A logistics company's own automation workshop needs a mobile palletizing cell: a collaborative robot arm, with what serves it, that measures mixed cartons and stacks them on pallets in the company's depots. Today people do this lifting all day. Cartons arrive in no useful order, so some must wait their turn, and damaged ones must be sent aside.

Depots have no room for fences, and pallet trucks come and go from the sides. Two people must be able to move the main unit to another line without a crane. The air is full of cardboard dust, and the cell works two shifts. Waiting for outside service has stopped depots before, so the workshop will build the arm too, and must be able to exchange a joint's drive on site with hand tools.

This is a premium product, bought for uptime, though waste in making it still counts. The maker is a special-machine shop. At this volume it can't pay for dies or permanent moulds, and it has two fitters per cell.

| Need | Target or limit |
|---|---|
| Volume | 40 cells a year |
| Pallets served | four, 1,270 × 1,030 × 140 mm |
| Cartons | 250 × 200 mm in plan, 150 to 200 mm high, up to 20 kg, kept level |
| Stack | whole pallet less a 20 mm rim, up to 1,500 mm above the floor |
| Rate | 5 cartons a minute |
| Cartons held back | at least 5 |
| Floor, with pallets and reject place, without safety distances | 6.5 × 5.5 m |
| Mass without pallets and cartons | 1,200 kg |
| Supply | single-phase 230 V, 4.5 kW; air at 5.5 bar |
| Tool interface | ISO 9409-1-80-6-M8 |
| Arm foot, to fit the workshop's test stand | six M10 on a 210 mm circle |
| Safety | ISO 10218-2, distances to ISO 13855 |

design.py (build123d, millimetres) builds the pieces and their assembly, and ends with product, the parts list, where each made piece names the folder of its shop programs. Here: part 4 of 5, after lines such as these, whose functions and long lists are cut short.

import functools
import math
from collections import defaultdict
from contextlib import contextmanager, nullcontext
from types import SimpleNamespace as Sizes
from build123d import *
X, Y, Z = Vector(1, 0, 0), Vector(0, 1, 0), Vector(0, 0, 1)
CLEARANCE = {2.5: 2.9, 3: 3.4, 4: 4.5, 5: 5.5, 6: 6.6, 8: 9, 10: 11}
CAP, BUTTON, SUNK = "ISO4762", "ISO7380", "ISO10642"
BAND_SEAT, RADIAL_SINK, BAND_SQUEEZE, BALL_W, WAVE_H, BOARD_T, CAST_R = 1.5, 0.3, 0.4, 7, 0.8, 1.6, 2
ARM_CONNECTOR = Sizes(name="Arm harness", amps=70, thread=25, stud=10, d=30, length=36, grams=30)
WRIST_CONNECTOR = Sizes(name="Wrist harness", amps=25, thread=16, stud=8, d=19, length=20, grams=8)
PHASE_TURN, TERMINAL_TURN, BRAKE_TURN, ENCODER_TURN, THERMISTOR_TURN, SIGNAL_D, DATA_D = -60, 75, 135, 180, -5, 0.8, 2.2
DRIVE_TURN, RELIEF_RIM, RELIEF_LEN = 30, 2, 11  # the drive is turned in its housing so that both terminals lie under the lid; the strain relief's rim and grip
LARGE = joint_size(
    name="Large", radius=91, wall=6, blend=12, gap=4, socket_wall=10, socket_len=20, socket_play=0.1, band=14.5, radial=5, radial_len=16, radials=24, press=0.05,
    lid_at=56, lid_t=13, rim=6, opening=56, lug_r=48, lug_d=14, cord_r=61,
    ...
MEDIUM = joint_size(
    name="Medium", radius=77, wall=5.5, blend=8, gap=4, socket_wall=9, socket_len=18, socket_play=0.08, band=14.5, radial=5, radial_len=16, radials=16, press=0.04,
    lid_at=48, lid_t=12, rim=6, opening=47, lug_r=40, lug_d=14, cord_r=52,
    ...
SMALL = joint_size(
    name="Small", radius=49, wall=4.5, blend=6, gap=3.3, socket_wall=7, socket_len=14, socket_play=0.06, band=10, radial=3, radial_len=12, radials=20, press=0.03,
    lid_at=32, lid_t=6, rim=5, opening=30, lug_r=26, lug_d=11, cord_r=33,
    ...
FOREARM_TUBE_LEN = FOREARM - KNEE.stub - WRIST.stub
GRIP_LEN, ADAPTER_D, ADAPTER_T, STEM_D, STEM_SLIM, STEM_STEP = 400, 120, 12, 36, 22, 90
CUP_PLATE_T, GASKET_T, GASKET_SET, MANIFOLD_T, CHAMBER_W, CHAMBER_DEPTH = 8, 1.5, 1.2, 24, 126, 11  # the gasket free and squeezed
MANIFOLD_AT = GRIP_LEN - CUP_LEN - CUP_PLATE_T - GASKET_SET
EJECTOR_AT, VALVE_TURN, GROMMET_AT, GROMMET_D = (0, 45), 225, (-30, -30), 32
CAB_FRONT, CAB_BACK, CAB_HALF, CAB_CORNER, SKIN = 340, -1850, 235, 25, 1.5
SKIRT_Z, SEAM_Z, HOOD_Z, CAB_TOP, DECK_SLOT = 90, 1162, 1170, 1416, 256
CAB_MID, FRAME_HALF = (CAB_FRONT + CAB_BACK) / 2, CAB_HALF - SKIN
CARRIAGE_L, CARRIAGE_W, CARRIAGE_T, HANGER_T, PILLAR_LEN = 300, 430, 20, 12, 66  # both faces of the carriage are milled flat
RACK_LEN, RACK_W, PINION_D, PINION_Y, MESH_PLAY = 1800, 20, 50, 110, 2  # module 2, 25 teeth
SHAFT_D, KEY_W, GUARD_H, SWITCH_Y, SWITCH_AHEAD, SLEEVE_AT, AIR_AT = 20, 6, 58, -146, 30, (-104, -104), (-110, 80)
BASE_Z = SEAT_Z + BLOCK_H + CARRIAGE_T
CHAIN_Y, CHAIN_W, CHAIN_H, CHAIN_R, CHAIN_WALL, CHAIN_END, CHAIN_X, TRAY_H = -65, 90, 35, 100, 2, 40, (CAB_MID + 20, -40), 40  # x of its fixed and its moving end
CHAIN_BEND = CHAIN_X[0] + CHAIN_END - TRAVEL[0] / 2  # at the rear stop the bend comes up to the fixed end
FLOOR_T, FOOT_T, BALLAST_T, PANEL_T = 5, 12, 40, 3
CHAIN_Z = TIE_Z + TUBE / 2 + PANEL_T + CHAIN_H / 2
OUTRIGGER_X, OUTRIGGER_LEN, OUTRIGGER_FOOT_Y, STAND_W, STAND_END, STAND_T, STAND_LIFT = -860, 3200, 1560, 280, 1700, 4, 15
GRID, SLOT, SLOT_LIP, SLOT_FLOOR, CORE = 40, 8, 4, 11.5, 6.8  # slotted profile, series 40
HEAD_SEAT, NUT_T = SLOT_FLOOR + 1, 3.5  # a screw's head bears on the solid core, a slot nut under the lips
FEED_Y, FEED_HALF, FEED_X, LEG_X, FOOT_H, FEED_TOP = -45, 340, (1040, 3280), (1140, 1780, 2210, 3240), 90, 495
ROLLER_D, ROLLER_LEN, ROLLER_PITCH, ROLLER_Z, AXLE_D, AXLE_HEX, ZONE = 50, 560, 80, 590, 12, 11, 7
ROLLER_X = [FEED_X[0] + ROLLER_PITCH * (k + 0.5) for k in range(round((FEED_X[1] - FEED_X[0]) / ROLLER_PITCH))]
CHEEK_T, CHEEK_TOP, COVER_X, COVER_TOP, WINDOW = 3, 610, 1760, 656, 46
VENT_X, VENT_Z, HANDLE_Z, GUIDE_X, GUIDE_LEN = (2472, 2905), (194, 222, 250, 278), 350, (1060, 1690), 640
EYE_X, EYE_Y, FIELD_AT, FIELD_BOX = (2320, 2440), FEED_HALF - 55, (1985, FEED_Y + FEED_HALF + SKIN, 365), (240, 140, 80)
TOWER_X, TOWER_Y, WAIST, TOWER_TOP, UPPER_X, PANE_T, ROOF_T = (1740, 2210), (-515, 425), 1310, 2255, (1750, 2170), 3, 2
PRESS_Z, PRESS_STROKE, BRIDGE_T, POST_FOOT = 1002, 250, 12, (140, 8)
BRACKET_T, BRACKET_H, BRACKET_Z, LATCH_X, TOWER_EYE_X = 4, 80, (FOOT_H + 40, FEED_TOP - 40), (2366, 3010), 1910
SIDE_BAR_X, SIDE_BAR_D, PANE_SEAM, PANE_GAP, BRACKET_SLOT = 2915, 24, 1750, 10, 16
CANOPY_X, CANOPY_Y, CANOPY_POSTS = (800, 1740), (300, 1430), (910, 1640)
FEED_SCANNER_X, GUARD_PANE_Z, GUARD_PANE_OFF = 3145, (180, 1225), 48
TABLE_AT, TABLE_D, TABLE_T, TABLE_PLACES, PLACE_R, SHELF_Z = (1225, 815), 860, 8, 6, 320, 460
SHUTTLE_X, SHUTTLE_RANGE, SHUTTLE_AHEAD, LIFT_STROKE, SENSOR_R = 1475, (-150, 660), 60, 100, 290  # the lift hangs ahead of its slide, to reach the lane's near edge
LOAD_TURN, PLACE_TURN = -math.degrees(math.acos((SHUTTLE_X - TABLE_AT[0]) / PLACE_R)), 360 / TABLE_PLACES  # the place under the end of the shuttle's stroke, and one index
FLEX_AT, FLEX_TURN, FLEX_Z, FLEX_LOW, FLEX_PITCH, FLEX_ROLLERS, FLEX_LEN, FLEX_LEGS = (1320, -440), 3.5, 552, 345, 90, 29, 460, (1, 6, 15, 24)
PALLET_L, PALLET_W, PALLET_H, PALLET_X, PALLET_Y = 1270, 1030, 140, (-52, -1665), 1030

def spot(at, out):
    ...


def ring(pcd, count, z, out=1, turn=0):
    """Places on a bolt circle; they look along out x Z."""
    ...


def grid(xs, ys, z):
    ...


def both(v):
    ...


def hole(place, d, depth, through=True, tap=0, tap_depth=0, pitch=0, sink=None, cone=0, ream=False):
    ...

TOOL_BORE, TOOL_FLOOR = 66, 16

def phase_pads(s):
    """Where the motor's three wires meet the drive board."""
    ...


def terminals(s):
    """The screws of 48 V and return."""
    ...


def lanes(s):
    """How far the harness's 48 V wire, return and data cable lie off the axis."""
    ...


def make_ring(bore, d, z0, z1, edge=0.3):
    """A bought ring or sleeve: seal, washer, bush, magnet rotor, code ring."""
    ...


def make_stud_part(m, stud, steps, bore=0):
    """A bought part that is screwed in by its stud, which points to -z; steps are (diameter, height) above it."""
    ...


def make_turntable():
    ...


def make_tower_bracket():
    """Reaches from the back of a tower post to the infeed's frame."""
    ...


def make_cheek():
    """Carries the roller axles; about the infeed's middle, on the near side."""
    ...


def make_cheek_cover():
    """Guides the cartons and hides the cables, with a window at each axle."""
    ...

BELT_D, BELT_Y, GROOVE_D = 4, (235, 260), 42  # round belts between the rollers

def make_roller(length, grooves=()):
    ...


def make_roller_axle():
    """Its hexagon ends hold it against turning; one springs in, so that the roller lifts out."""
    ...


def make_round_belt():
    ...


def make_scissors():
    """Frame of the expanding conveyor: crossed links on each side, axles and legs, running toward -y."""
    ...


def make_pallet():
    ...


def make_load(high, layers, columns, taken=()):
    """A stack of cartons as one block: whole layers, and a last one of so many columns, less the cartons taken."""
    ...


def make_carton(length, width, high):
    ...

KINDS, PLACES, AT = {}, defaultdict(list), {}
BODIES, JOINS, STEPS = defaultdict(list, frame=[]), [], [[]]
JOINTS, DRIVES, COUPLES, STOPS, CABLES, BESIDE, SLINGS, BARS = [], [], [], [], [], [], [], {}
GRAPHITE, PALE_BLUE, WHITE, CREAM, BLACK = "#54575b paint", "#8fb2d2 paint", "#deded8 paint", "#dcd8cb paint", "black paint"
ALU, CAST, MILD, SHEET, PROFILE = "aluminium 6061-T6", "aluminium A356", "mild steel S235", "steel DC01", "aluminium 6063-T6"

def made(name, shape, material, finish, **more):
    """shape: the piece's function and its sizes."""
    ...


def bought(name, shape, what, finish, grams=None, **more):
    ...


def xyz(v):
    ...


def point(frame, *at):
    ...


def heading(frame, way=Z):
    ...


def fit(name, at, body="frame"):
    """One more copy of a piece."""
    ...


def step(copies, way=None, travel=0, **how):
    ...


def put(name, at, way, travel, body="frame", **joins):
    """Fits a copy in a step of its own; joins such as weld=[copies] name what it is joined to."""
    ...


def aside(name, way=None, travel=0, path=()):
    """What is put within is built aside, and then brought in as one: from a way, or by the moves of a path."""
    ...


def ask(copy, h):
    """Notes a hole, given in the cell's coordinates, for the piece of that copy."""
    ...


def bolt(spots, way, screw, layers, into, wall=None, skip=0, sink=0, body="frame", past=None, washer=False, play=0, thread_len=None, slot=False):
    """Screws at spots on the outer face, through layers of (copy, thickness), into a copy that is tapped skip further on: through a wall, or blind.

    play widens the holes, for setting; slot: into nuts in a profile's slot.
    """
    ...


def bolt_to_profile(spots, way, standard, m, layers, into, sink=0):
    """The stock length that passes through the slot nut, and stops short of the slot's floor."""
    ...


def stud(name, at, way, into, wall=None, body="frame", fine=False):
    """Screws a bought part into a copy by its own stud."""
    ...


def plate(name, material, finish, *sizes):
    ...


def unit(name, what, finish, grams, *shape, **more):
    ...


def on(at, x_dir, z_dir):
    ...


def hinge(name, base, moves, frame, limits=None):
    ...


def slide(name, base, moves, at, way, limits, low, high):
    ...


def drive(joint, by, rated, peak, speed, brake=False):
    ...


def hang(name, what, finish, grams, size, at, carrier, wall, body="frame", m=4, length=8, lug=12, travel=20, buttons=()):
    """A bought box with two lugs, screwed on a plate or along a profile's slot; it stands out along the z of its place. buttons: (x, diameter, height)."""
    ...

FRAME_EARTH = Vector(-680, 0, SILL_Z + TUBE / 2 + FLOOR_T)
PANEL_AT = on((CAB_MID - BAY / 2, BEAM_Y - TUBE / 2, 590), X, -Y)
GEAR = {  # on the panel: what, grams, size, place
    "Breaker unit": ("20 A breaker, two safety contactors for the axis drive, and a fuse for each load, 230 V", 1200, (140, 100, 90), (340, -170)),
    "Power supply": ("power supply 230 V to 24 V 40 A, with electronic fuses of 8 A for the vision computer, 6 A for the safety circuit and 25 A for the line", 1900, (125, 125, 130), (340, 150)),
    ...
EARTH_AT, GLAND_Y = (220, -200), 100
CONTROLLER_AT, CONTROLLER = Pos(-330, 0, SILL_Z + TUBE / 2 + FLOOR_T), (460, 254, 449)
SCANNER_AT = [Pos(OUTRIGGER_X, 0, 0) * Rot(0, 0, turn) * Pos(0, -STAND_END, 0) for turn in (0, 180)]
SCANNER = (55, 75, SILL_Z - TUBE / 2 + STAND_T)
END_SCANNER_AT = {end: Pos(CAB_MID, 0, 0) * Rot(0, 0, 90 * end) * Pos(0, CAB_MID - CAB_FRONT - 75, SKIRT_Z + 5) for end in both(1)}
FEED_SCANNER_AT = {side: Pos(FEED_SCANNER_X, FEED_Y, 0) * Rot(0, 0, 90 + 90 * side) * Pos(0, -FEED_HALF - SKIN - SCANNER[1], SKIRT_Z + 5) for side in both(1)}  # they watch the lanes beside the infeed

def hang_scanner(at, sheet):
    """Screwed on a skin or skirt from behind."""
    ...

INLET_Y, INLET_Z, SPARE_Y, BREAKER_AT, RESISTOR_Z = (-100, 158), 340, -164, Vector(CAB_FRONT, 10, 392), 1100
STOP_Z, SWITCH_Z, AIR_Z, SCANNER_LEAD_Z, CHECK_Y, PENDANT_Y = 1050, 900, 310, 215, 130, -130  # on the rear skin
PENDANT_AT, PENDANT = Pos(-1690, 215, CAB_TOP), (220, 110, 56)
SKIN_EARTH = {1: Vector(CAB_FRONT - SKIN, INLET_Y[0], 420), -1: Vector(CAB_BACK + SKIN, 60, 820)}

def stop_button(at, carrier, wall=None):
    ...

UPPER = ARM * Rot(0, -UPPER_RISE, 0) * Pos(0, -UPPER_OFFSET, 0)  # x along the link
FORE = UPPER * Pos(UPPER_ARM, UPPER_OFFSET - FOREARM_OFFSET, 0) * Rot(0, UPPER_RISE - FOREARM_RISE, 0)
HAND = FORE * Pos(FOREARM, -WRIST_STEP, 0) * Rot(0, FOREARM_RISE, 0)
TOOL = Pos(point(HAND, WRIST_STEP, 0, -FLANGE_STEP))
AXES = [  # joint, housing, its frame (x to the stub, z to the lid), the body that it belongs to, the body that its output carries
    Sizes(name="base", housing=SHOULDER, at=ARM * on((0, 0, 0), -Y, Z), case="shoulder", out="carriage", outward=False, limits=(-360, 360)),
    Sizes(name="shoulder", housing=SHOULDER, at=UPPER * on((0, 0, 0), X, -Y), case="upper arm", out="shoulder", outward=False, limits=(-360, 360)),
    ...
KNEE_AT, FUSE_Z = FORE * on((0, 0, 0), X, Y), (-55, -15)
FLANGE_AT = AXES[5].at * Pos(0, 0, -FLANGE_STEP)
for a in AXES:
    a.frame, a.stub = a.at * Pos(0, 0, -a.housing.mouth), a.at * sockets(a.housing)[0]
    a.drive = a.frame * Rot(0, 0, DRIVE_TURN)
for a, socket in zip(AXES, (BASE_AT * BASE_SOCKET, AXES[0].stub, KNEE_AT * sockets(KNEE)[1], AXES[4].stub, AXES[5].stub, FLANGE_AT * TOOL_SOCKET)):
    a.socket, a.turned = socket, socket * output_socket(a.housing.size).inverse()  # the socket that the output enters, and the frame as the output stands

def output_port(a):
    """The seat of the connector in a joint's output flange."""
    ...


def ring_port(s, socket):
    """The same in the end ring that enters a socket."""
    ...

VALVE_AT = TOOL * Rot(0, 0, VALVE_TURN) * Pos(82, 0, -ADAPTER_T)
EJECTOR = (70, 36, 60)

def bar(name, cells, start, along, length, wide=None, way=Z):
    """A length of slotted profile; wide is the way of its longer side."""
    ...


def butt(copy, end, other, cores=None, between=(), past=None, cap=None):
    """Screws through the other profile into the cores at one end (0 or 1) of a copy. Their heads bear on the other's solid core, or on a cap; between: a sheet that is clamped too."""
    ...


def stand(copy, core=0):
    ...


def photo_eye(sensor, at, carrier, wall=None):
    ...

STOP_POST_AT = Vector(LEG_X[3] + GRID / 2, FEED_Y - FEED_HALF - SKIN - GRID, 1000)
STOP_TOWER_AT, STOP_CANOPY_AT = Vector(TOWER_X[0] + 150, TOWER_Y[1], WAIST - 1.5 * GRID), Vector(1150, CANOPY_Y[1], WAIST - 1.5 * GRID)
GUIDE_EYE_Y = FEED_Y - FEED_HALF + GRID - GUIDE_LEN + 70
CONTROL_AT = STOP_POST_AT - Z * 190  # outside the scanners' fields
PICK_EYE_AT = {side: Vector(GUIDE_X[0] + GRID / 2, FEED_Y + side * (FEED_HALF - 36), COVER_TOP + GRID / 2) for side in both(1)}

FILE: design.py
def fit_infeed():
    rail_y, under, length = {side: FEED_Y + side * (FEED_HALF - GRID / 2) for side in both(1)}, FEED_TOP - GRID, FEED_X[1] - FEED_X[0]
    legs, rails, cheeks, skirts = {}, {}, {}, {}
    for k, x in enumerate(LEG_X):
        legs[k, -1] = bar("Infeed leg", 2, (x, rail_y[-1], FOOT_H), Z, under - FOOT_H, X)
        ties = [bar("Infeed tie", 1, (x - GRID / 2, rail_y[-1] + GRID / 2, z), Y, 2 * (FEED_HALF - GRID), way=Y) for z in (FOOT_H + 70, under - 70)]
        legs[k, 1] = bar("Infeed leg", 2, (x, rail_y[1], FOOT_H), Z, under - FOOT_H, X, Y)
        for side in both(1):
            stand(legs[k, side], 1)
            for tie in ties:
                butt(tie, side > 0, legs[k, side])
    for side in both(1):
        rails[side] = bar("Infeed rail", 1, (FEED_X[0], rail_y[side], FEED_TOP - GRID / 2), X, length)
        for k in range(len(LEG_X)):
            butt(legs[k, side], 1, rails[side])
    middle = lambda x, side: Pos(x, FEED_Y, 0) * Rot(0, 0, 90 + 90 * side)
    made("Cheek", (make_cheek,), MILD, CREAM), made("Cheek cover", (make_cheek_cover,), SHEET, CREAM)
    cheeks[1] = put("Cheek", middle(sum(FEED_X) / 2, 1), Z, 50)
    fit_rollers()
    cheeks[-1] = put("Cheek", middle(sum(FEED_X) / 2, -1), -Y, 50)
    covers = {}
    for side in both(1):
        covers[side] = put("Cheek cover", middle((COVER_X + FEED_X[1]) / 2, side), Y * side, 80)
        top = FEED_TOP + CHEEK_T
        bolt_to_profile(grid([sum(FEED_X) / 2 + 360 * k for k in (-0.5, 0.5, 1.5, 2.5)], [rail_y[side]], top + SKIN), Z, BUTTON, 5, [(covers[side], SKIN), (cheeks[side], CHEEK_T)], rails[side])
        bolt_to_profile(grid([sum(FEED_X) / 2 - 540, GUIDE_X[0] + 35], [rail_y[side]], top), Z, BUTTON, 5, [(cheeks[side], CHEEK_T)], rails[side])
        for k, name in enumerate(("Pick skirt", "Tower skirt", "Vented skirt")):
            x0, x1 = (FEED_X[0] if k == 0 else LEG_X[k] - BRACKET_T), (FEED_X[1] if k == 2 else LEG_X[k + 1] - BRACKET_T - 1)
            mid, z = (x0 + x1) / 2, (FOOT_H + under) / 2
            windows = [(x - mid, h - z, 140, 10, 5) for x in VENT_X for h in VENT_Z] + [(x - mid, HANDLE_Z - z, 86, 40, 3) for x in VENT_X] if k == 2 else []
            windows += [(LEG_X[k] - mid, h - z, 2 * GRID + 2, BRACKET_H + 2, 2) for h in BRACKET_Z] if k else []  # notches for the tower's brackets
            face = FEED_Y + side * (FEED_HALF + SKIN)
            with aside(f"skirt with scanner {1 + (side > 0)}", Y * side, 30) if k == 2 else nullcontext():
                skirt = skirts[k, side] = put(plate(name, SHEET, CREAM, x1 - x0, under - FOOT_H, SKIN, 2, tuple(windows)), on((mid, face if side > 0 else face + SKIN, z), X, -Y), Y * side, 30)
                if k == 2:
                    hang_scanner(FEED_SCANNER_AT[side], skirt)
                    ask(skirt, hole(spot((FEED_SCANNER_X, face, SCANNER_LEAD_Z), Y * side), 16, SKIN))
            for leg, x, inset in ((k, LEG_X[k] + GRID / 2, 100 if k else 35), (k + 1, LEG_X[k + 1] - GRID / 2, 35)):
                bolt_to_profile([(x, face, h) for h in (FOOT_H + inset, under - min(inset, 60))], Y * side, BUTTON, 5, [(skirt, SKIN)], legs[leg, side])
        unit("Pull handle", "recessed pull handle 118 x 62", "#c9cacc plastic", 60, (((-59, -31, 0), (59, 31, 3)), ((-42, -19, -20), (42, 19, 0))), (), (((-39, -16, -17), (39, 10, 3)),))
        for x in VENT_X:
            at = on((x, face, HANDLE_Z), -X * side, Y * side)
            handle = put("Pull handle", at, Y * side, 30)
            bolt([point(at, u, 0, 3) for u in both(52)], Y * side, (BUTTON, 4, 12), [(handle, 3)], skirt, SKIN)
        latch = bought("Skirt latch", (make_stud_part, 8, 11, ((24, 2), (16, 4))), "quarter-turn latch M8, slotted", "stainless steel", 12)
        for x in LATCH_X:  # its cam is left out
            stud(latch, (x, face, FOOT_H + 15), Y * side, skirt, SKIN)
        for x in EYE_X:
            photo_eye(side < 0, Pos(x, FEED_Y + side * EYE_Y, COVER_TOP), covers[side], SKIN)
    eye = unit("Tower eye", "laser distance sensor 24 V on its bracket", "#c9cacc plastic", 260, (((-76, -15, 0), (76, 15, 4)), ((-56, -15, 4), (56, 15, 32)), ((-30, -12, 32), (30, 12, 70))))
    eye = put(eye, at := Pos(TOWER_EYE_X, FEED_Y - EYE_Y, COVER_TOP), Z, 20)
    bolt([point(at, x, 0, 4) for x in both(66)], Z, (CAP, 4, 12), [(eye, 4)], covers[-1], SKIN)
    length, y = FEED_X[1] - SIDE_BAR_X, FEED_Y - EYE_Y - 3
    unit("Side bar", f"round plastic guide bar {SIDE_BAR_D} with a flat, cut to length", "white plastic", 150, (), (((0, 0, SIDE_BAR_D / 2 - 3), X, SIDE_BAR_D, length),),
         (((0, -SIDE_BAR_D, -3), (length, SIDE_BAR_D, 0)),), material="HDPE")
    side_bar = put("Side bar", Pos(SIDE_BAR_X, y, COVER_TOP), Z, 20)
    bolt(grid((SIDE_BAR_X + 100, FEED_X[1] - 40), [y], COVER_TOP + SIDE_BAR_D - 3), Z, (CAP, 4, 20), [(side_bar, SIDE_BAR_D - 3)], covers[-1], SKIN, sink=8)
    post = bar("Stop post", 1, (STOP_POST_AT.X, STOP_POST_AT.Y + GRID / 2, 200), Z, STOP_POST_AT.Z - 130, way=-Y)  # where cartons are put on
    bolt_to_profile([(STOP_POST_AT.X, STOP_POST_AT.Y, z) for z in (230, 320, 420)], -Y, CAP, 6, [(post, GRID), (skirts[2, -1], SKIN)], legs[3, -1], SLOT_FLOOR + 0.5)
    stop_button(on(STOP_POST_AT, Z, -Y), post)
    hang("Control box", "push-button box 24 V: lit reset, start, stop and a key switch for the mode", "#b9bcc0 plastic", 420, (190, 70, 60), on(CONTROL_AT, Z, -Y), post, None,
         buttons=tuple((44 * (k - 1.5), 29, 10) for k in range(4)))
    what = "field box with 24 V input and output modules, two-channel safety inputs, a fuse for each load, glands and an air distributor"
    hang("Field box", what, "#b9bcc0 paint", 2200, FIELD_BOX, on(FIELD_AT, -X, Y), skirts[1, 1], SKIN)
    top, bar_z = FEED_TOP + CHEEK_T, COVER_TOP + GRID / 2
    for x, name, sides in zip(GUIDE_X, ("End stop", "Guide"), (both(1), (-1,))):  # they run on toward the expanding conveyor
        posts = [bar("Guide post", 1, (x, rail_y[side], top), Z, COVER_TOP - top) for side in sides]
        guide = bar(name, 1, (x, rail_y[sides[-1]] + GRID / 2, bar_z), -Y, GUIDE_LEN + rail_y[sides[-1]] - rail_y[-1])
        for post, side in zip(posts, sides):
            butt(post, 0, rails[side], between=[(cheeks[side], CHEEK_T)])
            butt(post, 1, guide)
        photo_eye(name == "Guide", on((x, GUIDE_EYE_Y, COVER_TOP), Y, -Z), guide)  # sees that the expanding conveyor is free
        if name == "End stop":  # a beam across the whole lane tells that a carton has come to the pick place
            hang("Pick eye", "retro-reflective photo-electric sensor 24 V, looking along its lugs", "white plastic", 25, (40, 18, 22), on(PICK_EYE_AT[1], Y, X), guide, None, lug=8)
            photo_eye(False, on(PICK_EYE_AT[-1], Y, X), guide)
    pins = unit("Stop comb", "carton stop with five pins", "#e6e0cf plastic", 500, (((-170, -14, 0), (170, 14, 8)),), tuple(((70 * k, 0, 8), Z, 16, 150) for k in range(-2, 3)))
    at = Pos(1345, rail_y[-1], FEED_TOP + CHEEK_T)
    comb = put(pins, at, Z, 30)
    bolt_to_profile([point(at, x, 0, 8) for x in both(35)], Z, BUTTON, 5, [(comb, 8), (cheeks[-1], CHEEK_T)], rails[-1])
    return guide, legs, rails


def fit_rollers():
    """Zones of seven rollers; the middle one has a motor inside, and round belts pass its turn to the others."""
    belt = bought("Round belt", (make_round_belt,), "round belt 4, polyurethane", "#d8832a rubber", 4, material="TPU")
    tubes = []
    for k, x in enumerate(ROLLER_X):
        driven = k % ZONE == ZONE // 2
        name, what = ("Motor roller", "motor roller 50 x 560, 24 V 50 W, with driver and sprung 11 hexagon axle") if driven else ("Roller", "conveyor roller 50 x 560 with two grooves and sprung 11 hexagon axle")
        at = on((x, FEED_Y, ROLLER_Z), X, Y)
        axle = fit(bought(f"{name} axle", (make_roller_axle,), what, "steel", 520), at)
        tubes.append(fit(bought(name, (make_roller, ROLLER_LEN, BELT_Y), what, "zinc steel", 2300 if driven else 1100), at, f"roller {k + 1}"))
        step([axle, tubes[-1]], -Y, 30)
        hinge(f"roller {k + 1}", "frame", f"roller {k + 1}", at)
        if driven:
            drive(f"roller {k + 1}", (axle, tubes[-1]), 1.5, 4, 1400)
    for k in range(1, len(ROLLER_X)):
        if k % ZONE:
            copy = fit(belt, on((ROLLER_X[k] - ROLLER_PITCH / 2, FEED_Y + BELT_Y[k % 2], ROLLER_Z), X, Y))
            step([copy], in_place="wound")  # it is stretched over the rollers' ends as they go in
            led, lead = (k, k - 1) if k % ZONE > ZONE // 2 else (k - 1, k)
            COUPLES.append({"follows": f"roller {led + 1}", "drive": f"roller {lead + 1}", "between": [tubes[led], tubes[lead]], "belt": copy})


def fit_cylinder(name, what, grams, at, base, moves, span, block_h, reach, stroke, newtons, flange=(), collar=()):
    """A guided air cylinder: at is the underside of its block; the end plate hangs reach below it, and goes down by stroke. Without air its rod lock holds it."""
    what += ", with spring-applied rod lock, pilot check valves, valve, position sensor and 0.8 bar regulator for the way down"
    half, piston = span / 2, stroke + 15
    guide_top = min(stroke + 40, block_h - 5) if block_h > piston else block_h + stroke
    barrel_rods = () if block_h > piston else (((0, 0, block_h), Z, 56, piston + 30 - block_h),)
    case = unit(name, what, "aluminium", grams, (((-half - 25, -35, 0), (half + 25, 35, block_h)), *flange), barrel_rods, (),
                (((0, 0, 0), Z, 12.1, 15), ((0, 0, 15), Z, 32.1, stroke + 10), *(((x, 0, 0), Z, 16.1, min(guide_top + 1, block_h)) for x in both(half))))
    rods = unit(f"{name} rods", what, "chrome", grams / 3, (((-half - 20, -30, -reach - 12), (half + 20, 30, -reach)),),
                (((0, 0, -reach), Z, 12, reach + piston), ((0, 0, piston), Z, 32, 10), *(((x, 0, -reach), Z, d, high) for x in both(half) for d, high in ((16, reach + guide_top), *collar))))
    pair = fit(case, at, base), fit(rods, at, moves)
    slide(moves, base, moves, at.position, -Z, (0, stroke), pair[::-1], pair[::-1])
    drive(moves, pair, newtons, newtons, 300, True)
    return pair


CAMERA_AT, LENS_X = Pos(1485, FEED_Y, 1765), -110  # over the lane, clear of the canopy and the shuttle
LAMP_AT = Vector(UPPER_X[1] - 60, TOWER_Y[0] + 62, TOWER_TOP + ROOF_T)


def fit_tower(guide, legs, rails):
    (x0, x1), (y0, y1), half = TOWER_X, TOWER_Y, GRID / 2
    xs, ys, under = {-1: x0 + half, 1: x1 - half}, {-1: y0 + half, 1: y1 - half}, WAIST - 2 * GRID
    posts, sides, waists, uppers = {}, {}, {}, {}
    made("Tower bracket", (make_tower_bracket,), MILD, "#8e9094 paint")
    for v in both(1):
        y, back, face, brackets = ys[v] - v * half, ys[v] - v * 1.5 * GRID, FEED_Y + v * (FEED_HALF + BRACKET_T), {}
        with aside(f"tower trestle {1 + (v > 0)}", Y * v, 100):
            posts[-1, v] = bar("Tower post", 2, (xs[-1], y, FOOT_H), Z, under - FOOT_H, Y * v)
            foot = bar("Tower foot rail", 2, (x0 + GRID, ys[v], 245), X, x1 - x0 - 2 * GRID, way=Y * v)
            posts[1, v] = bar("Tower post", 2, (xs[1], y, FOOT_H), Z, under - FOOT_H, Y * v)
            for u in both(1):
                stand(posts[u, v], 1)
                butt(foot, u > 0, posts[u, v])
                for z in BRACKET_Z:
                    brackets[u, z] = put("Tower bracket", on((xs[u], back, z), X, -Z * v), -Y * v, 20)
                    bolt_to_profile([(xs[u], back - v * BRACKET_T, z + dz) for dz in both(half)], -Y * v, BUTTON, 6, [(brackets[u, z], BRACKET_T)], posts[u, v])
        for (u, z), copy in brackets.items():
            for h in (z - half, z + half):
                bolt_to_profile([(xs[u] + GRID, face, h)], Y * v, BUTTON, 6, [(copy, BRACKET_T)], rails[v] if h > FEED_TOP - GRID else legs[1 + (u > 0), v])
    gap = x0 - GUIDE_X[1] - half  # a spacer ties the guide to the post
    at = spot((x0, ys[-1], COVER_TOP + half), -X)
    spacer = put(bought("Spacer", (make_ring, CLEARANCE[6], 20, 0, gap), f"spacer sleeve 6.6x20x{gap:g}", "aluminium", 20), at, Z, 50)
    bolt_to_profile([point(at, 0, 0, gap + GRID)], -X, CAP, 6, [(guide, GRID), (spacer, gap)], posts[-1, -1], HEAD_SEAT)
    for u, name in ((-1, "Tower left rail"), (1, "Tower right rail")):
        sides[u] = bar(name, 2, (xs[u], y0, WAIST - GRID), Y, y1 - y0)
        for v in both(1):
            butt(posts[u, v], 1, sides[u], [0])
    for v in both(1):
        waists[v] = bar("Tower waist rail", 2, (x0 + GRID, ys[v], WAIST - GRID), X, x1 - x0 - 2 * GRID)
        for u in both(1):
            butt(waists[v], u > 0, sides[u])
    stop_button(on(STOP_TOWER_AT, X, Y), waists[1])
    plate("End cap", ALU, "#8e9094 paint", GRID, 2 * GRID, 3, 3)
    for u in both(1):
        cap = put("End cap", on((xs[u], y0, WAIST - GRID), X, -Y), -Y, 20)
        bolt([(xs[u], y0 - 3, WAIST - GRID + dz) for dz in both(half)], -Y, (BUTTON, 8, 12), [(cap, 3)], sides[u])
    mid = (y0 + y1) / 2
    bridge = put(plate("Press bridge", ALU, "aluminium", x1 - x0, 160, BRIDGE_T, 4, ((0, 0, 360, 66, 4),)), Pos((x0 + x1) / 2, mid, WAIST), Z, 30)
    for u in both(1):
        bolt_to_profile(grid([xs[u]], (mid - 55, mid + 55), WAIST + BRIDGE_T), Z, CAP, 6, [(bridge, BRIDGE_T)], sides[u])
    at = Pos((x0 + x1) / 2, mid, WAIST + BRIDGE_T)
    reach = WAIST + BRIDGE_T - PRESS_Z - 8 - 12
    case, rods = fit_cylinder("Press cylinder", "guided air cylinder 32 x 250", 4400, at, "frame", "press", 300, 60, reach, PRESS_STROKE, 380, (((-120, -60, 0), (120, 60, 10)),), ((38, 35),))
    step([case, rods], Z, reach + 30)
    bolt([point(at, *q) for q in grid(both(100), both(48), 10)], Z, (CAP, 6, 20), [(case, 10)], bridge, BRIDGE_T)
    with aside("press plate", -Z, 20):
        sole = put(plate("Press plate", ALU, "aluminium", 460, 540, 8, 6), Pos((x0 + x1) / 2, mid, PRESS_Z), Z, 20, "press")
        unit("Press pad", "ribbed foam pad 450 x 530, self-adhesive", "black rubber", 900, (((-225, -265, -10), (225, 265, 0)), *(((-225, y - 12, -32), (225, y + 12, -10)) for y in range(-253, 254, 46))))
        put("Press pad", AT[sole], -Z, 20, "press", glue=[sole])
    bolt([point(AT[sole], x, 0, 20) for x in both(90)], Z, (CAP, 6, 20), [(rods, 12)], sole, 8, body="press")
    ux, high, (foot_len, foot_t) = {-1: UPPER_X[0] + GRID, 1: UPPER_X[1] - GRID}, TOWER_TOP - WAIST, POST_FOOT
    heads, tops = {}, {}
    plate("Post foot", ALU, "aluminium", foot_len, GRID, foot_t, 2)
    for v in both(1):
        for u in both(1):
            with aside(f"upper post {len(uppers) + 1}", Z, 100):
                uppers[u, v] = bar("Upper post", 2, (ux[u], ys[v], WAIST + foot_t), Z, high - foot_t, X * u)
                foot = put("Post foot", on((ux[u] + u * (GRID - foot_len / 2), ys[v], WAIST), X * u, Z), -Z, 20)
                bolt([(ux[u] + u * half, ys[v], WAIST)], -Z, (SUNK, 8, 30), [(foot, foot_t)], uppers[u, v])
            butt(uppers[u, v], 0, waists[v], [0], [(foot, foot_t)], Y * v * 60)
            bolt_to_profile([(ux[u] - u * 2 * GRID, ys[v], WAIST + foot_t)], Z, BUTTON, 6, [(foot, foot_t)], waists[v])
        heads[v] = bar("Head rail", 2, (ux[-1] + GRID, ys[v], TOWER_TOP - GRID), X, ux[1] - ux[-1] - 2 * GRID)
        for u in both(1):
            butt(heads[v], u > 0, uppers[u, v], [0])
    for u in both(1):
        tops[u] = bar("Roof rail", 1, (ux[u] + u * half, y0 + GRID, TOWER_TOP - half), Y, y1 - y0 - 2 * GRID)
        for v in both(1):
            butt(tops[u], v > 0, uppers[u, v])
    cross = bar("Camera rail", 2, (ux[-1] + half, y0 + GRID, CAMERA_AT.position.Z), Y, y1 - y0 - 2 * GRID, way=X)
    for v in both(1):
        butt(cross, v > 0, uppers[-1, v])
    arm = bar("Camera arm", 2, CAMERA_AT.position, X, ux[-1] - CAMERA_AT.position.X, way=-X)
    butt(arm, 1, cross)
    camera = put(unit("Camera", "depth camera with light, 24 V, 70 x 55 degrees, in its housing", WHITE, 1800, (((-140, -30, -165), (0, 30, 45)),), (((LENS_X, 0, -173), Z, 44, 8),),
                      (((-140, -16, -32), (-8, 16, 32)),)), CAMERA_AT, -X, 30)
    bolt([point(CAMERA_AT, -8, 0, z) for z in both(half)], -X, (CAP, 8, 25), [(camera, 8)], arm)
    wide, middle = UPPER_X[1] - UPPER_X[0], sum(UPPER_X) / 2
    roof = put(plate("Tower roof", "aluminium 5052-H32", "aluminium", wide, y1 - y0, ROOF_T, 2, ((LAMP_AT.X - middle, LAMP_AT.Y - mid, 12, 12, 6),)), Pos(middle, mid, TOWER_TOP), Z, 30)
    for u in both(1):
        bolt_to_profile(grid([ux[u] + u * half], (mid - 300, mid + 300), TOWER_TOP + ROOF_T), Z, BUTTON, 5, [(roof, ROOF_T)], tops[u])
    lamp = "signal lamp 24 V, red, amber and green"
    foot = fit(unit("Lamp foot", lamp, "#d8d4c4 plastic", 80, (), (((0, 0, 0), Z, 42, 32),)), Pos(LAMP_AT))
    lights = [fit(bought(f"{colour.title()} light", (make_ring, 0, 42, 0, 33), lamp, f"{shade} plastic", 30), Pos(LAMP_AT + Z * (32 + 33 * k)))
              for k, (colour, shade) in enumerate((("green", "#22d060"), ("amber", "#e0a020"), ("red", "#c82828")))]
    step([foot, *lights], Z, 20)
    bolt([LAMP_AT - Z * ROOF_T + Y * dy for dy in both(12)], -Z, (CAP, 4, 12), [(roof, ROOF_T)], foot)
    low, top = WAIST + half, TOWER_TOP - 4
    notches = tuple((x, 340, 2 * GRID + 2, 4 * GRID + 2, 4) for x in both((x1 - x0) / 2))  # round the end caps
    plate("End pane", "PC", "clear", wide, top - low, PANE_T, 3), plate("Low pane", "PC", "clear", x1 - x0, 680, PANE_T, 3, notches)
    for v in both(1):
        pane, face = put("End pane", on((middle, ys[v] + v * half, (low + top) / 2), -X * v, Y * v), Y * v, 30), ys[v] + v * (half + PANE_T)
        for u in both(1):
            bolt_to_profile([(ux[u] + u * half, face, h) for h in (low + 45, (low + top) / 2 + 15, top - 45)], Y * v, BUTTON, 5, [(pane, PANE_T)], uppers[u, v])
        bolt_to_profile([(middle + dx, face, TOWER_TOP - half) for dx in both(90)], Y * v, BUTTON, 5, [(pane, PANE_T)], heads[v])
    for name, z0, z1 in (("Side pane", low, PANE_SEAM - PANE_GAP / 2), ("Upper side pane", PANE_SEAM + PANE_GAP / 2, top)):
        pane = put(plate(name, "PC", "clear", y1 - y0, z1 - z0, PANE_T, 3), on((UPPER_X[1], mid, (z0 + z1) / 2), Y, X), X, 30)
        for v in both(1):
            bolt_to_profile([(UPPER_X[1] + PANE_T, ys[v], h) for h in (z0 + 30, z1 - 30)], X, BUTTON, 5, [(pane, PANE_T)], uppers[1, v])
    bolt_to_profile([(UPPER_X[1] + PANE_T, mid + dy, TOWER_TOP - half) for dy in both(380)], X, BUTTON, 5, [(pane, PANE_T)], tops[1])
    pane = put("Low pane", on(((x0 + x1) / 2, y0, WAIST - 345), X, -Y), -Y, 30)
    bolt_to_profile([(x, y0 - PANE_T, WAIST - half) for x in (x0 + 100, x1 - 100)], -Y, BUTTON, 5, [(pane, PANE_T)], waists[-1])
    for u in both(1):
        bolt_to_profile([(xs[u], y0 - PANE_T, under - h) for h in (70, 520)], -Y, BUTTON, 5, [(pane, PANE_T)], posts[u, -1])
    return sides[-1]


def fit_canopy_pane(posts):
    """Shuts the side of the buffer on which the loader works; it stands off its posts, to clear the turntable"""
    face, (y0, y1), (low, top) = CANOPY_POSTS[1] + GRID, CANOPY_Y, GUARD_PANE_Z
    bought("Pane spacer", (make_ring, CLEARANCE[6], 20, 0, GUARD_PANE_OFF), f"spacer sleeve 6.6x20x{GUARD_PANE_OFF}", "aluminium", 36)
    spacers = {put("Pane spacer", spot((face, AT[post].position.Y, z), X), X, 20): post for post in posts for z in (low + 70, (low + top) / 2, top - 70)}
    pane = put(plate("Canopy pane", "PC", "clear", y1 - y0, top - low, PANE_T, 3), on((face + GUARD_PANE_OFF, (y0 + y1) / 2, (low + top) / 2), Y, X), X, 20)
    for spacer, post in spacers.items():
        bolt_to_profile([point(AT[spacer], 0, 0, GUARD_PANE_OFF + PANE_T)], X, BUTTON, 6, [(pane, PANE_T), (spacer, GUARD_PANE_OFF)], post)


def fit_buffer(tower_rail):
    """A canopy beside the tower."""
    (x0, x1), (y0, y1), half, under = CANOPY_X, CANOPY_Y, GRID / 2, WAIST - 2 * GRID
    ys, posts, rails = {-1: y0 + half, 1: y1 - half}, {}, {}
    shelves = []
    for x, u in zip(CANOPY_POSTS, both(1)):
        with aside(f"canopy trestle {len(shelves) + 1}", Y, 300):
            for v in both(1):
                posts[u, v] = bar("Canopy post", 2, (x, ys[v], FOOT_H), Z, under - FOOT_H, -X * u)
                stand(posts[u, v])
            shelves.append(bar("Shelf rail", 2, (x - u * half, y0 + GRID, SHELF_Z - GRID), Y, y1 - y0 - 2 * GRID, way=X * u))
            for v in both(1):
                butt(shelves[-1], v > 0, posts[u, v])
            if u > 0:
                fit_canopy_pane([posts[u, v] for v in both(1)])
    shelf = put(plate("Buffer shelf", ALU, "aluminium", CANOPY_POSTS[1] - CANOPY_POSTS[0], 300, 12, 6), Pos(sum(CANOPY_POSTS) / 2, TABLE_AT[1], SHELF_Z), Z, 30)
    for rail in shelves:
        bolt_to_profile(grid([AT[rail].position.X], (TABLE_AT[1] - 110, TABLE_AT[1] + 110), SHELF_Z + 12), Z, CAP, 6, [(shelf, 12)], rail)
    what, at, top = "rotary table 200 with 24 V 150 W servo and driver, 150:1", Pos(*TABLE_AT, SHELF_Z + 12), ROLLER_Z + ROLLER_D / 2 - TABLE_T - SHELF_Z - 12
    case = fit(unit("Rotary table", what, "black paint", 9000, (((-120, -100, 0), (120, 100, 12)), ((-100, -100, 12), (100, 100, top - 20)), ((-30, 100, 30), (30, 260, 90))), (), (),
                    (((0, 0, top - 50), Z, 120.1, 30),)), at)
    output = fit(unit("Rotary table output", what, "steel", 3000, (), (((0, 0, top - 50), Z, 120, 31), ((0, 0, top - 19), Z, 170, 19))), at, "turntable")
    step([case, output], Z, 30)
    bolt([point(at, *q) for q in grid(both(110), both(80), 12)], Z, (CAP, 8, 25), [(case, 12)], shelf, 12)
    bought("Place sensor", (make_stud_part, 12, 25, ((17, 4), (12, 30))), "diffuse photo-electric sensor M12, 24 V, 200 mm range", "nickel", 25)
    stud("Place sensor", point(at * Rot(0, 0, LOAD_TURN + PLACE_TURN), SENSOR_R, 0, 0), Z, shelf, 12, fine=True)
    table = put(made("Turntable", (make_turntable,), ALU, "aluminium"), at * Pos(0, 0, top) * Rot(0, 0, LOAD_TURN), Z, 30, "turntable")
    bolt([point(AT[table], *q.position) for q in ring(140, 4, TABLE_T)], Z, (CAP, 8, 20), [(table, TABLE_T)], output, body="turntable")
    hinge("buffer", "frame", "turntable", at)
    drive("buffer", (case, output), 50, 150, 60)
    for v in both(1):
        rails[v] = bar("Canopy rail", 2, (x0, ys[v], WAIST - GRID), X, x1 - x0)
        for u in both(1):
            butt(posts[u, v], 1, rails[v])
    butt(rails[-1], 1, tower_rail, past=Z * -120 + X * 500)
    for x in (x0 + half, x1 - 180):
        tie = bar("Canopy tie", 2, (x, y0 + GRID, WAIST - GRID), Y, y1 - y0 - 2 * GRID)
        cap = (put("End cap", on((x, y0, WAIST - GRID), X, -Y), -Y, 20), 3) if x < CANOPY_POSTS[0] else None
        butt(tie, 0, rails[-1], cap=cap)
        butt(tie, 1, rails[1])
    stop_button(on(STOP_CANOPY_AT, X, Y), rails[1])
    what, home = f"belt axis {SHUTTLE_RANGE[1] - SHUTTLE_RANGE[0]} stroke with 24 V 200 W servo and driver", Pos(SHUTTLE_X, FEED_Y, under)
    (first, last), (front, back) = (end + SHUTTLE_AHEAD for end in SHUTTLE_RANGE), (end + SHUTTLE_AHEAD for end in both(50))
    near, far = first - 70, y1 - FEED_Y
    axis = fit(unit("Shuttle axis", what, "aluminium", 7500, (((-30, near, -50), (30, far, 0)), *(((-55, y - FEED_Y - half, -6), (55, y - FEED_Y + half, 0)) for y in ys.values()), ((30, far - 140, -62), (130, far - 80, -2))), (),
                    (((-6.1, first - 50, -50), (6.1, last + 50, -35)), ((-20.1, first - 50, -35.1), (20.1, last + 50, -19.9)))), home)
    rider = fit(unit("Shuttle slide", what, "#8a8a5a paint", 900, (((-20, front, -35), (20, back, -20)), ((-6, front, -51), (6, back, -35)), ((-70, -50, -63), (70, back, -51)))), home, "shuttle")
    step([axis, rider], path=[[0, 0, -100], [-100, 0, 0], [0, 1700, 0]])
    for v in both(1):
        bolt_to_profile(grid((SHUTTLE_X - 43, SHUTTLE_X + 43), [ys[v]], under - 6), -Z, CAP, 6, [(axis, 6)], rails[v])
    slide("shuttle", "frame", "shuttle", home.position, Y, SHUTTLE_RANGE, (rider, axis), (rider, axis))
    drive("shuttle", (axis, rider), 150, 400, 800)
    high = 210
    at = home * Pos(0, 0, -63 - high)
    case, rods = fit_cylinder("Lift cylinder", "guided air cylinder 32 x 100", 2200, at, "shuttle", "lift", 80, high, 2, LIFT_STROKE, 300)
    step([case, rods], -Z, 30)
    bolt([point(home, x, 22, -51) for x in both(52)], Z, (CAP, 6, 25), [(rider, 12)], case, body="shuttle")
    pad = put(unit("Shuttle pad", "foam vacuum gripper 150 x 110 with ejector, non-return valve, and a valve that is open without current", "#d9d2a4 plastic", 900, (((-55, -75, -85), (55, 75, 0)),), (), (), (), 6), at * Pos(0, 0, -14), -Z, 30, "lift")
    bolt([point(AT[pad], x, 20, -85) for x in both(20)], -Z, (CAP, 6, 90), [(pad, 85)], rods, 12, sink=7, body="lift", past=-Y * 600)
    roof = put(plate("Canopy roof", "aluminium 5052-H32", "aluminium", x1 - x0, y1 - y0, ROOF_T), Pos((x0 + x1) / 2, (y0 + y1) / 2, WAIST), Z, 30)
    for v in both(1):
        bolt_to_profile(grid((x0 + 220, x1 - 220), [ys[v]], WAIST + ROOF_T), Z, BUTTON, 5, [(roof, ROOF_T)], rails[v])
    return table


def fit_expanding_conveyor():
    """The arm lays rejects on it, between the two guides."""
    what, at = "expanding roller conveyor 460 x 2500, on casters", Pos(*FLEX_AT, 0) * Rot(0, 0, FLEX_TURN)
    stand = lies("expanding conveyor", at.position, heading(at, -Y))  # it stands on the floor, and is rolled away
    copies, leg = [fit(bought("Scissor frame", (make_scissors,), what, "zinc steel", 34000), at, stand)], FLEX_LEN / 2 + 27
    bought("Blue roller", (make_roller, FLEX_LEN), what, "#1f3fae plastic", 330), bought("Caster wheel", (make_ring, 10.1, 100, -14, 14, 4), what, "black rubber", 250)
    unit("Leg knob", what, "#1f3fae plastic", 25, (), (((0, 0, 0), Z, 14, 10), ((-70, 0, 22), X, 26, 90))), unit("Leg cap", what, "#1f3fae plastic", 8, (((-16, -16, 0), (16, 16, 5)),))
    for k in range(FLEX_ROLLERS):
        copies.append(fit("Blue roller", place := at * on((0, -FLEX_PITCH * k, FLEX_Z), Y, X), body := f"blue roller {k + 1}"))
        hinge(body, stand, body, place)
    for k in FLEX_LEGS:
        for x in both(leg):
            y = -FLEX_PITCH * k
            places = {"Caster wheel": on((x, y - 20, 50), Y, X), "Leg cap": Pos(x, y, 520), "Leg knob": on((x, y - 18, 245), X * (1 if x > 0 else -1), -Y)}
            copies += [fit(name, at * place, stand) for name, place in places.items()]
    step(copies, -Y, 100)  # it stands drawn out, on its braked casters; its links and wheels are drawn fixed


CARTON, CARTON_GRAMS, KRAFT = (202, 249, 148), 1500, "#b99a6b paint"
PICK_AT, PLACE_AT, PLACE_Z = (GUIDE_X[0] + GRID / 2 + CARTON[0] / 2 + 1, -160), (-1730, -1100), 640


def lies(body, at, way):
    """A body that only lies there, and is taken away."""
    JOINTS.append({"name": body, "type": "slide", "on": "frame", "moves": body, "at": xyz(at), "axis": xyz(way), "range": [0, 40], "loose": True})
    return body

def fit_work(table):
    """Pallets and cartons."""
    card = dict(prop=True, material="card")
    bought("Pallet", (make_pallet,), "plastic pallet", "black plastic", 9000, prop=True, material="HDPE")
    bought("Carton", (make_carton, *CARTON), "packed carton", KRAFT, CARTON_GRAMS, **card)
    loads = {(0, -1): ("Near load", 171, 150, 6, 4, (15,)), (1, -1): ("Left load", 60, 175, 2, 2), (0, 1): ("Far load", 108, 175, 4, 4, tuple(k for k in range(16) if k % 4))}
    for k, x in enumerate(PALLET_X):
        for side in both(1):
            at = Pos(x, side * PALLET_Y, 0)
            body = lies(f"pallet {len(PLACES['Pallet']) + 1}", at.position, Y * side)
            pallet = put("Pallet", at, Y * side, 100, body)
            if (k, side) in loads:
                name, count, *sizes = loads[k, side]
                put(bought(name, (make_load, *sizes), f"{count} packed cartons, stacked", KRAFT, count * CARTON_GRAMS, **card), at * Pos(0, 0, PALLET_H), Y * side, 100, body, rests=[pallet])
    put("Carton", TOOL * Pos(0, 0, -GRIP_LEN - CARTON[2]), X, 300, "tool")
    top = ROLLER_Z + ROLLER_D / 2
    for k, (x, y) in enumerate((PICK_AT, (1870, -90), (2476, -190), (2690, -190), (2925, -190)), 1):
        put("Carton", Pos(x, y, top), Z, 20, lies(f"carton {k}", (x, y, top), Z))
    for place in (-1, 0, 4):  # each lies as the shuttle set it down, square to the infeed
        turn = LOAD_TURN + place * PLACE_TURN
        carton = fit("Carton", Pos(*TABLE_AT, top) * Rot(0, 0, turn) * Pos(PLACE_R, 0, 0) * Rot(0, 0, -LOAD_TURN), "turntable")
        step([carton], path=[[0, 0, 200], xyz(-X.rotate(Axis.Z, turn) * PLACE_R), [0, 900, 0]])
        JOINS.append([carton, table, "rests"])


# ---------------------------------------------------------------- cables and air tubes
RUBBER, GREY_LEAD, ORANGE_LEAD, EARTH, AIR = "black rubber", "#6a6c70 rubber", "#d8701e rubber", "#9ab820 plastic", "#2f6fc4 plastic"


def via(body, *corners, frame=Location()):
    return [(body, point(frame, *c)) for c in corners]


def cable(d, finish, *stretches, bend=5):
    """A cable through the corners of its stretches, each rounded to so many diameters as there is room for."""
    corners = [c for stretch in stretches for c in stretch]
    runs = [b - a for (_, a), (_, b) in zip(corners, corners[1:])]
    through = [(*corners[0], runs[0])]
    for k, ((body, at), before, after) in enumerate(zip(corners[1:], runs, runs[1:])):
        room = min(before.length / (2 if k else 1), after.length / (2 if k < len(runs) - 2 else 1))
        cut = min(bend * d * math.tan(math.radians(before.get_angle(after) / 2)), room)
        through += [(body, at - before.normalized() * cut, before), (body, at + after.normalized() * cut, after)]
    through.append((*corners[-1], runs[-1]))
    kept = [p for p, q in zip(through, through[1:]) if (p[1] - q[1]).length > 0.5 * d] + through[-1:]
    CABLES.append({"d": d, "finish": finish, "through": [[body, xyz(at), xyz(way.normalized())] for body, at, way in [through[0], *kept[1:]]]})


def wire_joint(a):
    """Motor, thermistor, brake, encoder and torque sensor, to the underside of the drive board."""
    s = a.housing.size
    lead = lambda d, finish, turn, *corners: cable(d, finish, via(a.case, *corners, frame=a.drive * Rot(0, 0, turn)))
    rise, gauge, bolts = s.z_board - s.z_brake, s.waist_bore / 2 + s.waist + 0.4, s.gear_pcd / 2
    for pad, finish in zip(phase_pads(s), ("red plastic", "white plastic", "blue plastic")):
        at = pad.normalized() * s.lead_r
        lead(s.phase_d, finish, 0, at + Z * (s.z_plate - 2), at + Z * (s.z_brake + 0.4 * rise), pad + Z * (s.z_board - 0.15 * rise), pad + Z * s.z_board)
    lead(SIGNAL_D, "white plastic", THERMISTOR_TURN, (s.lead_r, 0, s.z_plate - 2), (s.lead_r, 0, s.z_ring), (s.plug_r, 0, s.z_board - 0.15 * rise), (s.plug_r, 0, s.z_board))
    for y in both(0.5):
        start = [(s.plug_r, y, s.z_ring - 1)] if s.plug_r < s.brake_d / 2 else [(s.brake_d / 2, y, s.z_ring - 4), (s.plug_r, y, s.z_ring - 4)]
        lead(SIGNAL_D, "yellow plastic", BRAKE_TURN, *start, (s.plug_r, y, s.z_board))
    lead(SIGNAL_D, GREY_LEAD, ENCODER_TURN, ((s.board_pcd + s.board_screw + 4) / 2, 0, s.z_reader + 0.75), (s.plug_r, 0, s.z_reader + 0.75), (s.plug_r, 0, s.z_board))
    lead(SIGNAL_D, GREY_LEAD, s.sensor_turn, (gauge + 0.4, 0, s.z_seat + 1.5), (gauge + 0.4, 0, s.z_seat + 3), (bolts, 0, s.z_spline - s.back_t - 1), (bolts, 0, s.z_brake + 0.2 * rise),
         (s.plug_r, 0, s.z_board - 0.15 * rise), (s.plug_r, 0, s.z_board))


def down_tube(a, k):
    """From the drive board through its strain relief, and down the central tube to the output's socket: it twists only between these two grips."""
    s, off = a.housing.size, lanes(a.housing.size)[k]
    top = s.z_board + BOARD_T
    over = top + (RELIEF_RIM + 4.5 * s.harness_d if k < 2 else s.loop)
    start = [terminals(s)[k] + Z * (top + s.lug_h)] if k < 2 else [(*s.data_plugs[0], top), (*s.data_plugs[0], over)]
    return (via(a.case, *start, off + Z * over, off + Z * (s.z_board - 2 * s.loop), frame=a.drive)
            + via(a.out, off + Z * (s.z_race - s.floor + s.connector.stud), frame=a.drive))


def out_stub(a, k, port):
    """From the drive board over its edge, and in a slack loop round the stub to the plug on a port; the 48 V wire crosses over the return's lug."""
    s, d = a.housing.size, a.housing.size.harness_d
    top, back = s.z_board + BOARD_T - a.housing.mouth, (a.at.inverse() * port).position.X - s.connector.length
    at, off = (*terminals(s), Vector(s.data_plugs[1]))[k].rotate(Axis.Z, DRIVE_TURN), lanes(s)[k]
    x, y, z = back - 3 * d, -s.radius / 2 + off.X, top + s.lug_h + d * (2.5, 1.4, 3.6)[k]
    start = ([at + Z * (top + s.lug_h + d / 2), (at.X + 6 * d, at.Y - 4 * d, z + d / 2)], [at + Z * (top + s.lug_h + d / 2)], [at + Z * top, at + Z * z])[k]
    return via(a.case, *start, (x, Vector(start[-1]).Y, z), (x, y, z), (x, y, off.Y), (x, off.X, off.Y), (back, off.X, off.Y), frame=a.at)


def wire_arm():
    """The harness goes from board to board, through the connectors."""
    j1, j2, j3, j4, j5, j6 = AXES
    for a in AXES:
        wire_joint(a)
    fuse_x, elbow, wrist = 8 + MEDIUM.wall - MEDIUM.radius, ring_port(MEDIUM, j3.stub), ring_port(SMALL, j4.stub)
    for k, finish in enumerate(("red plastic", "black plastic", GREY_LEAD)):
        wire = lambda s, *stretches: cable(s.harness_d if k < 2 else DATA_D, finish, *stretches, bend=3)
        big, slim, plug = lanes(LARGE)[k], lanes(SMALL)[k], ARM_CONNECTOR.length
        beside = lambda off, body, port, *corners: via(body, *[off + c for c in corners], frame=port)
        for a in AXES:
            wire(a.housing.size, down_tube(a, k))
        for a, port in ((j1, output_port(j2)), (j3, elbow), (j4, wrist), (j5, output_port(j4)), (j6, output_port(j5))):
            wire(a.housing.size, out_stub(a, k, port))
        floor, z = output_port(j1).position.Z - BASE_Z, plug + 20 + 6 * k
        wire(LARGE, beside(big, "carriage", output_port(j1), (0, 0, plug), (0, 0, z), (55, -20, z), (55, 20, z + 10), (0, 0, z + 15), (0, 0, floor)))
        wire(LARGE, out_stub(j2, k, j2.stub)[:-4], beside(big, "upper arm", elbow, (0, 0, -100), (0, 0, -ARM_CONNECTOR.stud)))
        to_wrist, knee = beside(slim, "forearm", wrist, (0, 0, -FOREARM_TUBE_LEN), (0, 0, -WRIST_CONNECTOR.stud)), (KNEE_AT.inverse() * output_port(j3)).position.Z + plug
        if k:
            wire(SMALL, beside(big, "forearm", KNEE_AT, (0, 0, knee), (0, 0, 25)), to_wrist)
        else:
            wire(LARGE, beside(big, "forearm", KNEE_AT, (0, 0, knee), (0, 0, 5)), via("forearm", (fuse_x, 0, 5), (fuse_x, 0, FUSE_Z[1]), frame=KNEE_AT))
            wire(SMALL, via("forearm", (fuse_x, 0, FUSE_Z[0]), (fuse_x, 0, -70), (0, 40, -60), (30, 20, 0), frame=KNEE_AT), to_wrist)
        floor, z = output_port(j6).position.Z - point(FLANGE_AT, 0, 0, TOOL_FLOOR + 6).Z, WRIST_CONNECTOR.length + 10
        wire(SMALL, beside(slim, "tool", output_port(j6), (0, 0, WRIST_CONNECTOR.length), (0, 0, z), (-20, 0, z), (-20, 18, z), (0, 18, z), (0, 18, floor)))
    cable(2, GREY_LEAD, via("tool", (20, 0, TOOL_FLOOR + 6), (20, 0, 30), (SMALL.radius - 14, 0, 30), frame=FLANGE_AT))


def dress_arm():
    """The sleeve with the gripper's two air tubes, strapped to the links; and the tubes and leads of the gripper. Inside the sleeve the tubes are left out"""
    (sx, sy), (ax, ay), low = SLEEVE_AT, AIR_AT, CAB_TOP + 17  # they lie above the deck instead of dipping into its slot, to clear it at the rear stop
    sleeve = (via("carriage", (sx - 20, sy, low), (-260, sy, low), (-375, -72, low + 30)) + via("upper arm", (-85, -162, 109), (60, -125, 125), (300, -30, 95), (520, 50, 90), (552, 234, 43), (517, 328, -11), frame=UPPER)
              + via("forearm", (358, 205, -109), (317, 215, -4), (261, 145, 75), (251, 47, 93), (283, -45, 62), (410, -78, 22), (594, -73, 21), (669, -101, 72), frame=FORE)
              + via("wrist 2", (153, 30, 90), (233, 70, -23), frame=HAND) + via("tool", (70, -55, 30), (20, -80, -46), frame=TOOL))
    ways = [(b - a).normalized() for (_, a), (_, b) in zip(sleeve[:1] + sleeve, sleeve[1:] + sleeve[-1:])]
    CABLES.append({"d": 32, "finish": "#55575a fabric", "through": [[body, xyz(at), xyz(way)] for (body, at), way in zip(sleeve, ways)]})
    for k in both(1):
        cable(6, AIR, via("tool", (20, -80, -46 + 6 * k), (-25, -125, -85 + 10 * k), (-95, -165, -85 + 12 * k), frame=TOOL), via("tool", (100, 10 * k, -25 + 8 * k), (32, 10 * k, -25 + 8 * k), frame=VALVE_AT), bend=8)
        cable(6, AIR, via("tool", (-5, 9 * k, -68), (-5, 9 * k, -100), frame=VALVE_AT),
              via("tool", (5 * k - 30, -5 * k - 30, -160), (5 * k - 30, -5 * k - 30, -300), (5 * k - 15, EJECTOR_AT[1] - EJECTOR[1] / 2, -300), frame=TOOL))
    cable(4, RUBBER, via("tool", (15, 0, -68), (15, 0, -105), frame=VALVE_AT), via("tool", (-36, -36, -165), (-36, -36, -235), (-20, EJECTOR_AT[1], -235), (-20, EJECTOR_AT[1], MANIFOLD_T + EJECTOR[2] - MANIFOLD_AT), frame=TOOL))
    cable(4, RUBBER, via("tool", (SMALL.radius + 14, 0, 30), (110, 0, 30), frame=FLANGE_AT), via("tool", (0, -70, -35), (0, -22, -35), frame=VALVE_AT))
    cable(8, AIR, via("carriage", (ax - 8, ay, CAB_TOP + 7), (-280, ay, CAB_TOP + 7), (-280, ay, 1480), (-170, ay, 1520)), via("upper arm", (20, 40, 125), (300, -10, 100), frame=UPPER), bend=10)


def gear_face(name, u, v, w):
    """A point on a unit of the gear panel: u across and v up from its middle, w out from the panel, each from -1 or 0 to 1."""
    _, _, size, at = GEAR[name]
    return point(PANEL_AT, at[0] + u * size[0] / 2, at[1] + v * size[1] / 2, PANEL_T + w * size[2])


def link(d, finish, start, *moves):
    """A cable on the frame; each move sets one or more of x, y, z."""
    corners = [Vector(start)]
    for move in moves:
        corners.append(Vector(*(move.get(k, v) for k, v in zip("xyz", corners[-1]))))
    return d, finish, via("frame", *corners)


def square(a, b, order, **at):
    """Moves from a to b along the axes in this order; a capital is a move to the height or lane that at gives."""
    return a, *({k.lower(): at[k.lower()]} if k.isupper() else {k: getattr(Vector(b), k.upper())} for k in order)


def wire_cabinet():
    main, power, axis, safety, vision, air = (functools.partial(gear_face, name) for name in GEAR)
    x, _, z = CONTROLLER_AT.position
    left, top = x - CONTROLLER[0] / 2, z + CONTROLLER[2]
    run = lambda d, finish, a, b, order, **at: cable(*link(d, finish, *square(a, b, order, **at)))
    mains, line = (Vector(CAB_FRONT, y, INLET_Z) for y in INLET_Y)
    put(bought("Mains plug", (make_ring, 0, 56, 0, 130, 4), "mains plug 230 V 32 A with earth", "#2f5fb4 plastic", 220), on((560, mains.Y, 28), Y, X), Z, 100)
    BESIDE.append("Mains plug-1")
    run(12, RUBBER, mains + X * 30, (560, 0, 28), "Xzx", x=440)
    run(12, RUBBER, mains, BREAKER_AT - Z * 8, "Xzyx", x=250)
    cable(*link(12, RUBBER, BREAKER_AT + Z * 8, dict(x=190), dict(x=90, y=-150, z=INLET_Z), dict(x=-1680), dict(z=SWITCH_Z), dict(y=-8), dict(x=CAB_BACK)))
    run(12, RUBBER, (CAB_BACK, 8, SWITCH_Z), main(0, 0, 1), "XzYxy", x=-1750, y=-110)
    earth = point(PANEL_AT, *EARTH_AT, PANEL_T + 16)
    run(4, EARTH, mains + Z * 9, SKIN_EARTH[1] - X * 16, "Xzx", x=290)
    run(4, EARTH, main(-1, -0.6, 0.6), earth, "xy")
    run(4, EARTH, earth + Z * -4, SKIN_EARTH[-1] + X * 16, "yZXzx", z=330, x=-1790)
    run(4, EARTH, earth + X * 4, FRAME_EARTH + Z * 16, "yxz")
    run(8, AIR, (CAB_BACK, 0, AIR_Z), air(-0.4, -1, 0.5), "xyz")
    run(10, RUBBER, main(1, 0, 0.6), (left, 0, 0), "x")
    run(8, RUBBER, main(0.2, 1, 0.5), power(0, -1, 0), "z")
    run(10, RUBBER, main(-0.6, 1, 0.7), axis(0, -1, 0), "Zxz", z=560)
    run(6, GREY_LEAD, power(0, 1, 0.5), safety(0.6, 1, 0), "Zxz", z=880)
    run(7, RUBBER, power(-0.6, -1, 0.8), vision(0.8, 0.6, 1), "ZYxzy", z=600, y=30)
    run(6, GREY_LEAD, safety(-0.4, -1, 0.4), vision(0, 1, 0), "z")  # network only
    run(5, GREY_LEAD, safety(0.7, -0.5, 1), main(-0.6, 0.4, 1), "Yzxy", y=-10)
    run(6, GREY_LEAD, safety(1, 0, 0.6), axis(-1, 0, 0), "x")
    run(6, GREY_LEAD, safety(0.3, -0.5, 1), (left + 110, 0, top), "Yxz", y=-30)
    run(4, GREY_LEAD, safety(0.9, -1, 0.3), air(-0.6, 1, 0), "Zxz", z=600)
    run(6, ORANGE_LEAD, (CAB_FRONT - SKIN - 11, 55, RESISTOR_Z), axis(0.6, 1, 0.3), "yZxz", z=885)
    run(5, "yellow plastic", (CAB_BACK, 0, STOP_Z), safety(-1, 0.3, 0.6), "Xzyx", x=-1700)
    run(5, GREY_LEAD, (CAB_BACK, CHECK_Y, STOP_Z), safety(-1, 0.6, 0.8), "Xzyx", x=-1660)
    run(7, RUBBER, (CAB_BACK, PENDANT_Y, STOP_Z), safety(-1, -0.3, 0.8), "Xzyx", x=-1640)
    cable(*link(7, RUBBER, point(PENDANT_AT, -PENDANT[0] / 2, 0, 20), dict(x=CAB_BACK - 60), dict(z=1250), dict(y=-220, z=1190), dict(x=CAB_BACK - 120, y=PENDANT_Y, z=STOP_Z), dict(x=CAB_BACK - 30)))
    for k, side in enumerate(both(1)):
        run(4, RUBBER, point(AT[f"Limit switch-{k + 1}"], 0, 0, -30), safety(-0.5 - 0.2 * k, 1, 0.8), "Zxyz", z=850 + 15 * k)
        start, gland = point(SCANNER_AT[k], SCANNER[0], 150, 130), FRAME_EARTH + Y * side * GLAND_Y
        along = (dict(y=side * (STAND_END - 260)), dict(x=OUTRIGGER_X + SCANNER[0], y=side * (STAND_END - 320)), dict(y=side * (STAND_END - 380), z=70), dict(y=gland.Y), dict(x=gland.X), dict(z=285))
        cable(*link(5, RUBBER, start, *along, *square(0, safety(-0.2 - 0.3 * k, 0, 1), "Yxzy", y=-60 - 15 * k)[1:]))
        cable(*link(5, RUBBER, *square(point(END_SCANNER_AT[side], 0, 75, SCANNER_LEAD_Z - SKIRT_Z - 5), safety(0.1 + 0.3 * k, 0.5, 1), "XYZxzy", x=CAB_MID + side * 990, y=-110, z=640 + 10 * k)))

    high, under = CHAIN_Z + 2 * CHAIN_R, BASE_Z - CARRIAGE_T

    def through_chain(d, finish, y, start, *ends, **at):
        """From the panel or the controller along one lane of the drag chain, and on to the carriage."""
        cable(*link(d, finish, *square(start, (CHAIN_X[0], y, CHAIN_Z), "ZXyzx" if at else "yzx", **at)))
        cable(d, finish, via("carriage", (CHAIN_X[1], y, high), *ends))
        bend = [((CHAIN_BEND, y, CHAIN_Z), X), ((CHAIN_BEND + CHAIN_R, y, CHAIN_Z + CHAIN_R), Z), ((CHAIN_BEND, y, high), -X)]
        last = CABLES.pop()
        CABLES[-1]["through"] += [["carriage", xyz(q), xyz(way)] for q, way in bend] + last["through"]

    through_chain(16, RUBBER, -72, (left + 40, 0, top), (-120, -72, high), (-120, 0, 1270), (0, 0, 1270), (0, 0, under - 30), z=770, x=CAB_MID - 130)
    through_chain(9, ORANGE_LEAD, -51, axis(0, 1, 0.9), (-90, -51, high), (-90, PINION_Y, high), (-40, PINION_Y, high), z=900, x=CAB_MID - 220)
    through_chain(6, GREY_LEAD, -36, axis(0, 1, 0.7), (-65, -36, high), (-65, 30, 1120), (0, 30, 1120), (0, PINION_Y - 40, 1120), z=925, x=CAB_MID - 260)
    through_chain(8, AIR, -90, air(0.5, 0.5, 1), (-190, -90, high), (-190, AIR_AT[1], high), (*AIR_AT, high), (*AIR_AT, under))
    through_chain(8, AIR, -101, air(-0.3, 0.5, 1), (SLEEVE_AT[0], -101, high), (*SLEEVE_AT, under))
    # power, signals and air go through the line socket and over the floor to the field box
    for d, finish, start, z in ((8, AIR, air(0.4, -1, 0.3), 305), (6, AIR, air(0.7, -1, 0.45), 290), (11, RUBBER, power(1, -0.5, 0.2), 0), (6, GREY_LEAD, safety(0.2, 1, 0.1), 875)):
        cable(*link(d, finish, start, *([dict(z=z)] if z else []), dict(x=120), dict(z=INLET_Z), dict(x=230, y=line.Y), dict(x=line.X)))
    run(20, RUBBER, line + X * 30, field(-0.6, -1), "XZxyz", x=470, z=11)


def field(u, v):
    """A point on the top (1) or the bottom (-1) of the field box."""
    return Vector(FIELD_AT) + Vector(u * FIELD_BOX[0], FIELD_BOX[2] * 1.2, v * FIELD_BOX[1]) / 2
